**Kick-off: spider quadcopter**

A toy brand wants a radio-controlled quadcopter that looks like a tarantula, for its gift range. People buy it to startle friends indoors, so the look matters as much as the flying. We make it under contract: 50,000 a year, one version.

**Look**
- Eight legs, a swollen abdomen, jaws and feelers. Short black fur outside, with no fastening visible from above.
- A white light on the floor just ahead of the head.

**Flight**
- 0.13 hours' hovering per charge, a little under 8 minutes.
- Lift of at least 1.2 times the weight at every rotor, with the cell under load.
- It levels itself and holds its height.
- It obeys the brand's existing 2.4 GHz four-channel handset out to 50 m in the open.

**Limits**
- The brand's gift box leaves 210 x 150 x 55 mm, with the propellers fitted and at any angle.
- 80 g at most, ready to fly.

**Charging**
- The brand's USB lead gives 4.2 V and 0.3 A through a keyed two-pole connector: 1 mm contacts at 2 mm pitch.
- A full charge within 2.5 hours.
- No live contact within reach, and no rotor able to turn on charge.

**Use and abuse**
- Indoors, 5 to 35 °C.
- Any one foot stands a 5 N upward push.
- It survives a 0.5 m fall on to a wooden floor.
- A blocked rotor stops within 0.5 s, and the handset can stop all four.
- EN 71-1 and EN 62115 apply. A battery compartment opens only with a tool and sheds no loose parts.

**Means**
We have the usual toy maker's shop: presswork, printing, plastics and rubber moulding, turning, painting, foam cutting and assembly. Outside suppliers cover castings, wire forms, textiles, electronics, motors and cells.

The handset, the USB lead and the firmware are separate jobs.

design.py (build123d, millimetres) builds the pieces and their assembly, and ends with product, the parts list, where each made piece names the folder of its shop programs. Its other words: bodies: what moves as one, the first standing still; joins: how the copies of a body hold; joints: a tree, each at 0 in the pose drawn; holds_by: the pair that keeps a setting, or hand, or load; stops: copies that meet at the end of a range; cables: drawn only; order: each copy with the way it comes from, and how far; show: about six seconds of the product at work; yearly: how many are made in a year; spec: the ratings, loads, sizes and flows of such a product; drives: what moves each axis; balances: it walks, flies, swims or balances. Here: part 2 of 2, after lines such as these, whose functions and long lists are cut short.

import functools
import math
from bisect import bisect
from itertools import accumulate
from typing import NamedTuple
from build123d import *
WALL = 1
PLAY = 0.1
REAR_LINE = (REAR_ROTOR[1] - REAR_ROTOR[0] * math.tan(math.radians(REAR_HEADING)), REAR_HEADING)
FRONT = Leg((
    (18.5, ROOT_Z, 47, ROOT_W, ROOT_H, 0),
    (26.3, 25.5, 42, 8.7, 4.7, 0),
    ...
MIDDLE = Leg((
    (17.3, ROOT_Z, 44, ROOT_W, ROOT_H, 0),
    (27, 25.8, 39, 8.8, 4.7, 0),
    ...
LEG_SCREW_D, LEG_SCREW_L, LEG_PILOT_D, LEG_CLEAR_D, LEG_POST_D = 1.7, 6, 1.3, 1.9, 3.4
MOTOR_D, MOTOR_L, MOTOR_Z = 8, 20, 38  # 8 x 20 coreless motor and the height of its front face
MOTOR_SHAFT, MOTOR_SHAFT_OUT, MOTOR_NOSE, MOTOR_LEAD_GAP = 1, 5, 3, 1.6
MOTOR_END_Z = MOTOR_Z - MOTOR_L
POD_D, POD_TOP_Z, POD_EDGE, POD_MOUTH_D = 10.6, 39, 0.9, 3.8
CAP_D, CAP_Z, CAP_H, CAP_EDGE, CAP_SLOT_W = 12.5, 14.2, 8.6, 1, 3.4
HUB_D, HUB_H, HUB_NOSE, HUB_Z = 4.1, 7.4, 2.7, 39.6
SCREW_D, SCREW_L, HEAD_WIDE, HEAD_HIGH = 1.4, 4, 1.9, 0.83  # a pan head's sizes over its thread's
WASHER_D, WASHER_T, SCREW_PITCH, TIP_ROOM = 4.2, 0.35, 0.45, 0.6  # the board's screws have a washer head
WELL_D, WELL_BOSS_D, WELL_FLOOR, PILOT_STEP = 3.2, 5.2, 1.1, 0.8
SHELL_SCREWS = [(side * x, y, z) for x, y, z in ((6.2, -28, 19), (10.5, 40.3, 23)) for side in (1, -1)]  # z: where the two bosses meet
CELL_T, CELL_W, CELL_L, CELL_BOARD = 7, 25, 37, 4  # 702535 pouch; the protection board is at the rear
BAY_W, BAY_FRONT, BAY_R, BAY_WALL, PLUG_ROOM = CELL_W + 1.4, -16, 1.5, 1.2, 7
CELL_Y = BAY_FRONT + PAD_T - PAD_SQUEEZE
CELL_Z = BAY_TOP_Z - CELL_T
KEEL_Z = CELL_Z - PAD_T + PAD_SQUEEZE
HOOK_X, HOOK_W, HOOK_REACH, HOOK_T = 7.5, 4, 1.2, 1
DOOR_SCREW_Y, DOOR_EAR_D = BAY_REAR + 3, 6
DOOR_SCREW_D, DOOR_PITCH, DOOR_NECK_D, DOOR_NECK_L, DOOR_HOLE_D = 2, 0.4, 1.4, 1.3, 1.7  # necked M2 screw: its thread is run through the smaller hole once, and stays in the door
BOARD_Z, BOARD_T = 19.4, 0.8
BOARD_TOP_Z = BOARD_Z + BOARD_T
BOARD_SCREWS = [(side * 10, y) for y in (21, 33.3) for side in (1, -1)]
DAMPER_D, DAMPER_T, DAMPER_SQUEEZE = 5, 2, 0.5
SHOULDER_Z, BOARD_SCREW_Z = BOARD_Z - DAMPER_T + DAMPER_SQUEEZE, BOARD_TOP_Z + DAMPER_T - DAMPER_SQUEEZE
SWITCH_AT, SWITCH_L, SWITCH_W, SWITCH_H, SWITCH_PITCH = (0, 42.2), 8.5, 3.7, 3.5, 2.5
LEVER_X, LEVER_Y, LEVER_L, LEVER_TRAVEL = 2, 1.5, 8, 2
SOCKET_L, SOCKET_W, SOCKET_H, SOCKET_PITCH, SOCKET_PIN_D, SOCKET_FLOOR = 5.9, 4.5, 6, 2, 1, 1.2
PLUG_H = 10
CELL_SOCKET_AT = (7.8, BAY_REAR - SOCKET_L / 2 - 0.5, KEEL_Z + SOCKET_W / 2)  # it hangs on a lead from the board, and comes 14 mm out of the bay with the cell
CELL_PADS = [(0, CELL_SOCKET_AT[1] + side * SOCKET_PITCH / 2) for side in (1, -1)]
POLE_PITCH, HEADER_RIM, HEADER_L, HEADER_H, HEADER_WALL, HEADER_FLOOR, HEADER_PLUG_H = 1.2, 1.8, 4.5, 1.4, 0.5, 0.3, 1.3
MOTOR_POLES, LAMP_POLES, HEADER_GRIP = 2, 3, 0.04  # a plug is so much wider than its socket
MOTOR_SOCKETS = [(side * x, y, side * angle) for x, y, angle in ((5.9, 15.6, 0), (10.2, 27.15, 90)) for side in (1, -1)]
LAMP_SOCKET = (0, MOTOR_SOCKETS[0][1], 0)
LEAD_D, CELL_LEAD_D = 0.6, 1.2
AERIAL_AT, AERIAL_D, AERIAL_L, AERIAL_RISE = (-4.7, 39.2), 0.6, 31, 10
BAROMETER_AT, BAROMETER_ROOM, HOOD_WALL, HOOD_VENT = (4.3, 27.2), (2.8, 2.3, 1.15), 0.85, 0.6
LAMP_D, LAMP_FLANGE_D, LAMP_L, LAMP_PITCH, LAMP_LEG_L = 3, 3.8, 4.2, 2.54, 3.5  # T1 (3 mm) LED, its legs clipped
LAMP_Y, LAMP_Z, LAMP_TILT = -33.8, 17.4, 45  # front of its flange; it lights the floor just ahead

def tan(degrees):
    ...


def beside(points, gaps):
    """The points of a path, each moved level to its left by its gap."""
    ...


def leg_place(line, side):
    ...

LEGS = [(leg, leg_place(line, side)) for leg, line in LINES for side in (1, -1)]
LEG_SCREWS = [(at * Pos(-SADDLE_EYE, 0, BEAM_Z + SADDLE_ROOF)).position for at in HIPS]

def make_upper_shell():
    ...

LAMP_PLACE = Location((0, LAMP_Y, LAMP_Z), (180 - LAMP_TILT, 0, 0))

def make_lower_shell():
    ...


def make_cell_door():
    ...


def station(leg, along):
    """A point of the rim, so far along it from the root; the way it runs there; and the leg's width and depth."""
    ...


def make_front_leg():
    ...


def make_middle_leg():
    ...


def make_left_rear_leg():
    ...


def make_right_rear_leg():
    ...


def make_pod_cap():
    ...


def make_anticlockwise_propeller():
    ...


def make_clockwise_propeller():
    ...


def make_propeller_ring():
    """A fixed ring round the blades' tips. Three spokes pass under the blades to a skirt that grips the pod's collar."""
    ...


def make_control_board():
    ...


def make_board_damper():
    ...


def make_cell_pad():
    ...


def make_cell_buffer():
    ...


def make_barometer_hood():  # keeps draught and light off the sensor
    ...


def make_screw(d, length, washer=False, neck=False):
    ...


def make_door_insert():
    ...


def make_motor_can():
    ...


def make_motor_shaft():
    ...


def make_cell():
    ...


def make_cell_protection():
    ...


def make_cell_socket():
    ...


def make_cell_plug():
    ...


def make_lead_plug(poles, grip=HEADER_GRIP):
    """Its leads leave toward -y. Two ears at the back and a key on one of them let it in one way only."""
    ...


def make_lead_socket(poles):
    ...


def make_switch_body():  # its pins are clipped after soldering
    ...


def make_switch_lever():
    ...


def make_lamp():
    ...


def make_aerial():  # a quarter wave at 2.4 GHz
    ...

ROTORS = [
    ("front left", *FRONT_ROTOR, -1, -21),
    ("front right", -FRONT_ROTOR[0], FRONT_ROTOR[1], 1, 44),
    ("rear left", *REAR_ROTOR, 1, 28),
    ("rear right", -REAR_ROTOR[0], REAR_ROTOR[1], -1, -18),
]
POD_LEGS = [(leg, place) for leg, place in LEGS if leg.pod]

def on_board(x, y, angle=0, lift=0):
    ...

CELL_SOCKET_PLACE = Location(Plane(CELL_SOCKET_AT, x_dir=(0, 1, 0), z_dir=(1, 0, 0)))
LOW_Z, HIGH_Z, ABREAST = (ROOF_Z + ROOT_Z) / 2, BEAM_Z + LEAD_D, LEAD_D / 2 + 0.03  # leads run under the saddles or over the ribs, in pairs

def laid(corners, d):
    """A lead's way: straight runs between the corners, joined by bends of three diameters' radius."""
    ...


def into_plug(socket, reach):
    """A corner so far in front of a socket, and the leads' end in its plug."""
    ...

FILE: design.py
def motor_lead(leg, place, socket, side):
    """Out of the pod's cap, down the thigh's channel, under the neck, and through the waist to its plug; the front pairs cross the ribs, and the rear ones loop round the board."""
    def in_thigh(along, lift):
        at, way, *_ = station(leg, along)
        return at + Vector(-way.Z * lift, 0, way.X * lift)

    cap_z, hand = MOTOR_END_Z - 3 * LEAD_D, math.copysign(1, socket[0])
    thigh = [in_thigh(11, 2.4)] if leg is FRONT else [in_thigh(25, 2.3), in_thigh(12, 1.9)]
    in_leg = [(leg.pod + 1, 0, MOTOR_END_Z + 0.4), (leg.pod + 1, 0, cap_z), (leg.pod - CAP_D / 2 - 1.2, 0, cap_z), *thigh, (leg.root - 0.2, 0, LOW_Z), (leg.root - 2.8, 0, LOW_Z)]
    in_body = [(9.3, -24, LOW_Z), (4 * ABREAST, -22.5, HIGH_Z), (4 * ABREAST, 3.5, HIGH_Z)] if leg is FRONT else [(2.6, 3.6, LOW_Z), (14.6, 20.4, LOW_Z)]
    points = [*((place * Pos(p)).position for p in in_leg), *(Vector(hand * x, y, z) for x, y, z in in_body), *into_plug(socket, 4.5 if leg is FRONT else 5.5)]
    gaps = [MOTOR_LEAD_GAP / 2] * 2 + [ABREAST] * (len(points) - 4) + [POLE_PITCH / 2] * 2
    return laid(beside(points, [side * gap for gap in gaps]), LEAD_D)


def lamp_lead(side):
    """From the lamp's legs along the middle of the thorax to its plug."""
    start, rise = (LAMP_PLACE * Pos(0, 0, -LAMP_LEG_L)).position, HIGH_Z - LAMP_Z
    points = [start, Vector(0, LAMP_Y + rise * tan(LAMP_TILT), HIGH_Z), Vector(0, -24, HIGH_Z), Vector(0, 4, HIGH_Z), *into_plug(LAMP_SOCKET, 3)]
    return laid(beside(points, [side * gap for gap in (LAMP_PITCH / 2, LAMP_PITCH / 2, ABREAST, ABREAST, POLE_PITCH, POLE_PITCH)]), LEAD_D)


def board_lead(pad):
    """From the board down through the roof, and in a loop to the cell's socket."""
    (x, y), (back, _, low), bend = pad, CELL_SOCKET_AT, 3.12 * CELL_LEAD_D
    return laid([(x, y, BOARD_Z + 0.2), (x, y, low + 2 * bend), (back + bend, y, low + 2 * bend), (back + bend, y, low), (back - 0.3, y, low)], CELL_LEAD_D)


def cell_lead(pad, side):
    """From the protection board round to the cell's plug."""
    (_, y), (back, _, low) = pad, CELL_SOCKET_AT
    end = back - SOCKET_FLOOR - PLUG_H
    x = end - (3.7 + side * 0.55) * CELL_LEAD_D
    return laid([(x, CELL_Y + CELL_L - 1, CELL_Z + CELL_T / 2), (x, y, low), (end + 0.3, y, low)], CELL_LEAD_D)


if __name__ == "__main__":
    front_leg, middle_leg, cap, damper = make_front_leg(), make_middle_leg(), make_pod_cap(), make_board_damper()
    clockwise, anticlockwise, ring = make_clockwise_propeller(), make_anticlockwise_propeller(), make_propeller_ring()
    can, shaft, motor_socket, motor_plug = make_motor_can(), make_motor_shaft(), make_lead_socket(MOTOR_POLES), make_lead_plug(MOTOR_POLES)
    screw, leg_screw, board_screw = make_screw(SCREW_D, SCREW_L), make_screw(LEG_SCREW_D, LEG_SCREW_L), make_screw(SCREW_D, SCREW_L, washer=True)
    assembly = Compound(children=[
        Location() * make_lower_shell(),  # Lower shell-1
        Location() * make_upper_shell(),  # Upper shell-1
        *[place * front_leg for leg, place in LEGS if leg is FRONT],  # Front leg
        *[place * middle_leg for leg, place in LEGS if leg is MIDDLE],  # Middle leg
        leg_place(REAR_LINE, 1) * make_left_rear_leg(),  # Left rear leg-1
        leg_place(REAR_LINE, -1) * make_right_rear_leg(),  # Right rear leg-1
        *[place * Pos(leg.pod, 0, CAP_Z) * cap for leg, place in POD_LEGS],  # Pod cap
        *[Location((x, y, MOTOR_Z)) * can for _, x, y, sense, _ in ROTORS if sense < 0],  # Clockwise motor
        *[Location((x, y, MOTOR_Z)) * shaft for _, x, y, sense, _ in ROTORS if sense < 0],  # Clockwise motor shaft
        *[Location((x, y, MOTOR_Z)) * can for _, x, y, sense, _ in ROTORS if sense > 0],  # Anticlockwise motor
        *[Location((x, y, MOTOR_Z)) * shaft for _, x, y, sense, _ in ROTORS if sense > 0],  # Anticlockwise motor shaft
        *[Location((x, y, HUB_Z), angle) * clockwise for _, x, y, sense, angle in ROTORS if sense < 0],  # Clockwise propeller
        *[Location((x, y, HUB_Z), angle) * anticlockwise for _, x, y, sense, angle in ROTORS if sense > 0],  # Anticlockwise propeller
        *[place * Pos(leg.pod, 0, POD_TOP_Z) * ring for leg, place in POD_LEGS],  # Propeller ring
        Location((0, 0, BOARD_Z)) * make_control_board(),  # Control board-1
        *[Location((x, y, z)) * damper for z in (BOARD_Z - DAMPER_T, BOARD_TOP_Z) for x, y in BOARD_SCREWS],  # Board damper
        on_board(*BAROMETER_AT) * make_barometer_hood(),  # Barometer hood-1
        Location((*SWITCH_AT, BOARD_Z)) * make_switch_body(),  # Power switch-1
        Location((*SWITCH_AT, BOARD_Z)) * make_switch_lever(),  # Power switch lever-1
        *[on_board(*at) * motor_socket for at in MOTOR_SOCKETS],  # Motor socket
        *[on_board(*at, HEADER_FLOOR) * motor_plug for at in MOTOR_SOCKETS],  # Motor plug
        on_board(*LAMP_SOCKET) * make_lead_socket(LAMP_POLES),  # Lamp socket-1
        on_board(*LAMP_SOCKET, HEADER_FLOOR) * make_lead_plug(LAMP_POLES),  # Lamp plug-1
        on_board(*AERIAL_AT) * make_aerial(),  # Aerial-1
        LAMP_PLACE * make_lamp(),  # Head lamp-1
        Location((0, CELL_Y + (CELL_L - CELL_BOARD) / 2, KEEL_Z)) * make_cell_pad(),  # Cell pad-1
        Location((0, BAY_FRONT + PLAY, CELL_Z + CELL_T / 2), (-90, 0, 0)) * make_cell_buffer(),  # Cell buffer-1
        Location((0, CELL_Y, CELL_Z)) * make_cell(),  # Cell-1
        Location((0, CELL_Y, CELL_Z)) * make_cell_protection(),  # Cell protection-1
        CELL_SOCKET_PLACE * make_cell_socket(),  # Cell socket-1
        CELL_SOCKET_PLACE * Pos(0, 0, -SOCKET_FLOOR) * make_cell_plug(),  # Cell plug-1
        Location((0, 0, KEEL_Z)) * make_cell_door(),  # Cell door-1
        *[Location(at) * leg_screw for at in LEG_SCREWS],  # Leg screw
        *[Location((x, y, BOARD_SCREW_Z)) * board_screw for x, y in BOARD_SCREWS],  # Board screw
        *[Location((x, y, z - WELL_FLOOR), (180, 0, 0)) * screw for x, y, z in SHELL_SCREWS],  # Shell screw
        Location((0, DOOR_SCREW_Y, KEEL_Z), (180, 0, 0)) * make_door_insert(),  # Door insert-1
        Location((0, DOOR_SCREW_Y, KEEL_Z - WALL), (180, 0, 0)) * make_screw(DOOR_SCREW_D, SCREW_L, neck=True),  # Door screw-1
    ])

FLOCK = "#101216 felt"  # nylon flock shot into sprayed black glue; the shop sprays the glue as a paint, and has no machine for the fibres
MOTOR = "coreless motor 8 x 20, shaft 1, 3.7 V, 45000 rpm, "
CELL = "lithium pouch cell 702535, 3.7 V, 0.5 Ah, 25 C, with 12 A protection board and keyed plug"
CELL_CONTACTS = "two 1 mm round contacts, 9 A, 15 A for 10 s"
SWITCH = "slide switch SPDT, 8.5 x 3.7, 2 mm travel, lever 8"
CONNECTOR = {"material": "PA6", "finish": "white plastic"}
# Each rotor's leg, cap, motor, shaft and propeller
DRIVES = [
    (name, x, y, sense, leg, f"Pod cap-{k + 1}", *(f"{'Clockwise' if sense < 0 else 'Anticlockwise'} {part}-{k // 2 + 1}" for part in ("motor", "motor shaft", "propeller")))
    for k, ((name, x, y, sense, _), leg) in enumerate(zip(ROTORS, ("Front leg-1", "Front leg-2", "Left rear leg-1", "Right rear leg-1")))
]
ABOVE, BELOW = [0, 0, 1], [0, 0, -1]


def copies(name, count):
    return [f"{name}-{k + 1}" for k in range(count)]


BOARD_SOCKETS, BOARD_PLUGS = ([*copies(f"Motor {part}", 4), f"Lamp {part}-1"] for part in ("socket", "plug"))


def spin(*turns):
    return {f"{name} rotor": 360 * n for (name, *_), n in zip(ROTORS, turns)}


product = {
    "name": "Spider quadcopter",
    "yearly": 50000,
    "pieces": {
        "Upper shell": {"folder": "upper_shell", "material": "ABS", "finish": FLOCK},
        "Lower shell": {"folder": "lower_shell", "material": "ABS", "finish": FLOCK},
        "Front leg": {"folder": "front_leg", "material": "ABS", "finish": FLOCK},
        "Middle leg": {"folder": "middle_leg", "material": "ABS", "finish": FLOCK},
        "Left rear leg": {"folder": "left_rear_leg", "material": "ABS", "finish": FLOCK},
        "Right rear leg": {"folder": "right_rear_leg", "material": "ABS", "finish": FLOCK},
        "Pod cap": {"folder": "pod_cap", "material": "ABS", "finish": FLOCK},
        "Cell door": {"folder": "cell_door", "material": "ABS", "finish": FLOCK},
        "Clockwise propeller": {"folder": "clockwise_propeller", "material": "PA6", "finish": "#3c3f45 plastic"},
        "Anticlockwise propeller": {"folder": "anticlockwise_propeller", "material": "PA6", "finish": "#3c3f45 plastic"},
        "Propeller ring": {"folder": "propeller_ring", "material": "ABS", "finish": "black plastic"},
        "Control board": {"folder": "control_board", "material": "FR4", "finish": "green plastic"},
        "Board damper": {"folder": "board_damper", "material": "foam", "finish": "black foam"},
        "Cell pad": {"folder": "cell_pad", "material": "foam", "finish": "black foam"},
        "Cell buffer": {"folder": "cell_buffer", "material": "foam", "finish": "black foam"},
        "Barometer hood": {"folder": "barometer_hood", "material": "rubber", "finish": "black rubber"},
        "Clockwise motor": {"bought": MOTOR + "red and blue leads", "material": "steel, nickel plated", "finish": "nickel", "grams": 4.66},
        "Clockwise motor shaft": {"bought": MOTOR + "red and blue leads", "material": "stainless steel", "finish": "steel", "grams": 0.18},
        "Anticlockwise motor": {"bought": MOTOR + "white and black leads", "material": "steel, nickel plated", "finish": "nickel", "grams": 4.66},
        "Anticlockwise motor shaft": {"bought": MOTOR + "white and black leads", "material": "stainless steel", "finish": "steel", "grams": 0.18},
        "Cell": {"bought": CELL, "material": "cell in aluminium foil", "finish": "aluminium", "grams": 13},
        "Cell protection": {"bought": CELL, "material": "polyimide tape over a board", "finish": "yellow", "grams": 0.9},
        "Cell plug": {"bought": "keyed plug on the cell's leads, " + CELL_CONTACTS, **CONNECTOR, "grams": 0.25},
        "Cell socket": {"bought": "keyed socket on a lead, for one cell, " + CELL_CONTACTS, **CONNECTOR, "grams": 0.25},
        "Motor socket": {"bought": "keyed board socket, 2 poles, 1.2 mm pitch, top entry, 3 A", **CONNECTOR, "grams": 0.04},
        "Motor plug": {"bought": "keyed plug on the motor's leads, 2 poles, 1.2 mm pitch, 3 A", **CONNECTOR, "grams": 0.03},
        "Lamp socket": {"bought": "keyed board socket, 3 poles, 1.2 mm pitch, top entry, 2 A", **CONNECTOR, "grams": 0.05},
        "Lamp plug": {"bought": "keyed plug on two leads, 3 poles, 1.2 mm pitch, 2 A", **CONNECTOR, "grams": 0.04},
        "Power switch": {"bought": SWITCH, "material": "zinc steel", "finish": "zinc steel", "grams": 0.24},
        "Power switch lever": {"bought": SWITCH, "material": "pom", "finish": "black plastic", "grams": 0.04},
        "Head lamp": {"bought": "white LED lamp 3 mm, 20 mA, 25 degrees, on leads", "material": "epoxy", "finish": "clear", "grams": 0.12},
        "Aerial": {"bought": "aerial wire 0.6 x 31, 2.4 GHz", "material": "copper", "finish": "grey plastic", "grams": 0.05},
        "Leg screw": {"bought": "TAPPING 1.7x6"},
        "Board screw": {"bought": "washer-head tapping screw 1.4 x 4, head 4.2", "material": "zinc steel", "finish": "zinc steel", "grams": 0.1,
                        "threads": [{"male": True, "d": SCREW_D, "pitch": -SCREW_PITCH, "from": [0, 0, 0], "to": [0, 0, -SCREW_L]}]},
        "Shell screw": {"bought": "TAPPING 1.4x4"},
        "Door insert": {"bought": "INSERT M2x3"},
        "Door screw": {"bought": "captive pan-head screw M2 x 4, neck 1.4", "material": "zinc steel", "finish": "zinc steel", "grams": 0.2,
                       "threads": [{"male": True, "d": DOOR_SCREW_D, "pitch": DOOR_PITCH, "from": [0, 0, -DOOR_NECK_L], "to": [0, 0, -SCREW_L]}]},
    },
    "bodies": {
        "frame": ["Lower shell-1"],
        **{f"{name} rotor": [shaft, propeller] for name, *_, shaft, propeller in DRIVES},
        "switch lever": ["Power switch lever-1"],
    },
    "joins": [
        *([motor, leg, "press"] for *_, leg, cap, motor, shaft, propeller in DRIVES),
        *([cap, leg, "snap"] for *_, leg, cap, motor, shaft, propeller in DRIVES),
        *([propeller, shaft, "press"] for *_, shaft, propeller in DRIVES),
        *([ring, leg, "press"] for ring, (*_, leg, cap, motor, shaft, propeller) in zip(copies("Propeller ring", 4), DRIVES)),
        *([part, "Control board-1", "solder"] for part in ("Power switch-1", "Aerial-1", *BOARD_SOCKETS)),
        *([part, "Control board-1", "glue"] for part in ("Barometer hood-1", *copies("Board damper", 8))),
        ["Head lamp-1", "Lower shell-1", "glue"],
        ["Cell buffer-1", "Lower shell-1", "glue"],
        ["Cell pad-1", "Cell door-1", "glue"],
        ["Door insert-1", "Lower shell-1", "press"],
        # A plug is held by friction and the spring of its contacts, and pulled out by hand
        *([plug, socket, "press"] for plug, socket in zip(("Cell plug-1", *BOARD_PLUGS), ("Cell socket-1", *BOARD_SOCKETS))),
    ],
    "joints": [
        *({"name": f"{name} rotor", "type": "hinge", "on": "frame", "moves": f"{name} rotor", "at": [x, y, MOTOR_Z], "axis": [0, 0, sense]} for name, x, y, sense, _ in ROTORS),
        {"name": "power", "type": "slide", "on": "frame", "moves": "switch lever", "at": [*SWITCH_AT, BOARD_Z - SWITCH_H], "axis": [1, 0, 0], "range": [0, LEVER_TRAVEL],
         "holds_by": ["Power switch lever-1", "Power switch-1"]},
    ],
    "stops": [{"joint": "power", "at": at, "between": ["Power switch lever-1", "Power switch-1"]} for at in (0, LEVER_TRAVEL)],
    # Direct drive. At 3.7 V a motor, with its winding of 0.7 ohm, takes 1.8 A and gives 1.35 mN m at 30000 rpm, where its propeller lifts 32 g.
    # That is 128 g for a craft of 74 g; at the 3.4 V of a loaded cell, and less an eighth for the wash on legs and body and 1% for the rings' spokes, it is 97 g.
    # Hovering takes 0.89 mN m at 24400 rpm and 2.8 V, and leaves 1.1 W in a can, which then stands about 40 K over the air. The peak is that of the 2.5 A limit.
    "drives": [{"joint": f"{name} rotor", "by": [motor, shaft], "rated": 0.00135, "peak": 0.0019, "speed": 30000 * 6} for name, *_, motor, shaft, _ in DRIVES],
    "balances": True,  # it flies
    # VBAT: the cell, 3.7 V, through its protection, its plug and the board's lead; 3.7 A hovering, 7.2 A at full throttle, 10 A with all four motors at their limit.
    #   The cell gives 12.5 A, its protection trips at 12 A, the plug bears 15 A for 10 s, and the board's planes 10 A.
    #   Each motor hangs on VBAT by its own pair of leads and a keyed 3 A plug, and is switched low by a CSD17313Q2 (5 A) with a flywheel diode and a 20 milliohm shunt.
    #   The controller reads each shunt in every pulse and holds the current to 2.5 A; a motor that stays there for 0.3 s is blocked, and all four are stopped.
    #   No contact of VBAT lies outside. The cell is charged off the craft, by the USB lead's 4.2 V and 0.3 A, so the rotors can't run on charge.
    # VSW: VBAT through the power switch; the lamp takes 13 mA from it through a resistor, its plug and a fifth transistor.
    # +3V0: from VSW through a 300 mA regulator; 30 mA for controller, radio, motion sensor and barometer, all on the board.
    # Stop: the handset's button, or the power switch, takes the drive from all four gates, which resistors then hold low.
    # The handset, the USB lead with its charger and the controller's firmware are left out
    "cables": [
        *({"d": LEAD_D, "finish": f"{colour} plastic", "through": motor_lead(leg, place, socket, side)}
          for (leg, place), socket, (*_, sense, _) in zip(POD_LEGS, MOTOR_SOCKETS, ROTORS) for side, colour in zip((1, -1), ("red", "blue") if sense < 0 else ("white", "black"))),
        *({"d": LEAD_D, "finish": f"{colour} plastic", "through": lamp_lead(side)} for side, colour in ((1, "black"), (-1, "red"))),
        *({"d": CELL_LEAD_D, "finish": f"{colour} plastic", "through": way}
          for pad, side, colour in zip(CELL_PADS, (1, -1), ("red", "black")) for way in (cell_lead(pad, side), board_lead(pad))),
    ],
    "order": [
        {"put": ["Lower shell-1"]},
        {"put": ["Door insert-1"], "from": BELOW, "travel": 10},
        {"put": ["Cell buffer-1"], "path": [[0, 2, 0], [0, 0, -15]]},
        {"put": ["Head lamp-1"], "from": ABOVE, "travel": 10},
        *(step for name, *_, leg, cap, motor, shaft, _ in DRIVES for step in (
            {"group": name, "steps": [{"put": [leg]}, {"put": [motor, shaft], "from": BELOW, "travel": 30}, {"put": [cap], "from": BELOW, "travel": 10}]},
            {"put": ["@" + name], "from": ABOVE, "travel": 20})),
        {"put": copies("Middle leg", 4), "from": ABOVE, "travel": 20},
        {"put": copies("Leg screw", 8), "from": ABOVE, "travel": 15},
        {"group": "board", "steps": [
            {"put": ["Control board-1"]},
            {"put": BOARD_SOCKETS, "from": ABOVE, "travel": 10},
            {"put": ["Power switch-1", "Power switch lever-1"], "from": BELOW, "travel": 10},
            {"put": copies("Board damper", 8)[:4], "from": BELOW, "travel": 10},
            {"put": ["Aerial-1", "Barometer hood-1", *copies("Board damper", 8)[4:]], "from": ABOVE, "travel": 10}]},
        {"put": ["@board"], "from": ABOVE, "travel": 25},  # the socket on its lead is dropped through the roof first
        {"put": copies("Board screw", 4), "from": ABOVE, "travel": 15},
        {"put": BOARD_PLUGS, "from": ABOVE, "travel": 15},
        {"put": ["Upper shell-1"], "from": ABOVE, "travel": 30},
        {"put": copies("Shell screw", 4), "from": BELOW, "travel": 25},
        {"group": "cell plugs", "steps": [{"put": ["Cell socket-1"]}, {"put": ["Cell plug-1"], "from": [-1, 0, 0], "travel": 8}]},  # joined outside the bay
        {"put": ["@cell plugs"], "from": BELOW, "travel": 14},
        {"put": ["Cell-1", "Cell protection-1"], "from": BELOW, "travel": 15},
        {"group": "door", "steps": [{"put": ["Cell door-1"]}, {"put": ["Cell pad-1"], "from": ABOVE, "travel": 10}]},
        {"put": ["@door"], "path": [[0, HOOK_REACH + 0.3, 0], [0, 0, -10]]},
        {"put": ["Door screw-1"], "from": BELOW, "travel": 10},
        {"put": copies("Propeller ring", 4), "from": ABOVE, "travel": 12},  # the upper shell couldn't come down past them
        {"put": [propeller for *_, propeller in DRIVES], "from": ABOVE, "travel": 12},
    ],
    "show": [
        {"move": {"power": LEVER_TRAVEL}, "seconds": 0.5},
        {"light": True, "seconds": 0.5},
        {"move": spin(2, 2, 2, 2), "seconds": 1.5},
        {"move": spin(7, 7, 7, 7), "seconds": 1.5, "steady": True},  # climb
        {"move": spin(10, 10, 12, 12), "seconds": 1, "steady": True},  # forward: the rear pair runs faster
        {"move": spin(15, 13, 15, 17), "seconds": 1, "steady": True},  # turn: one diagonal runs faster
    ],
    "spec": {
        "size": [186, 134, 47],
        "grams": 74,
        "volts": 3.7, "watts": 14, "run_hours": 0.12,
    },
}
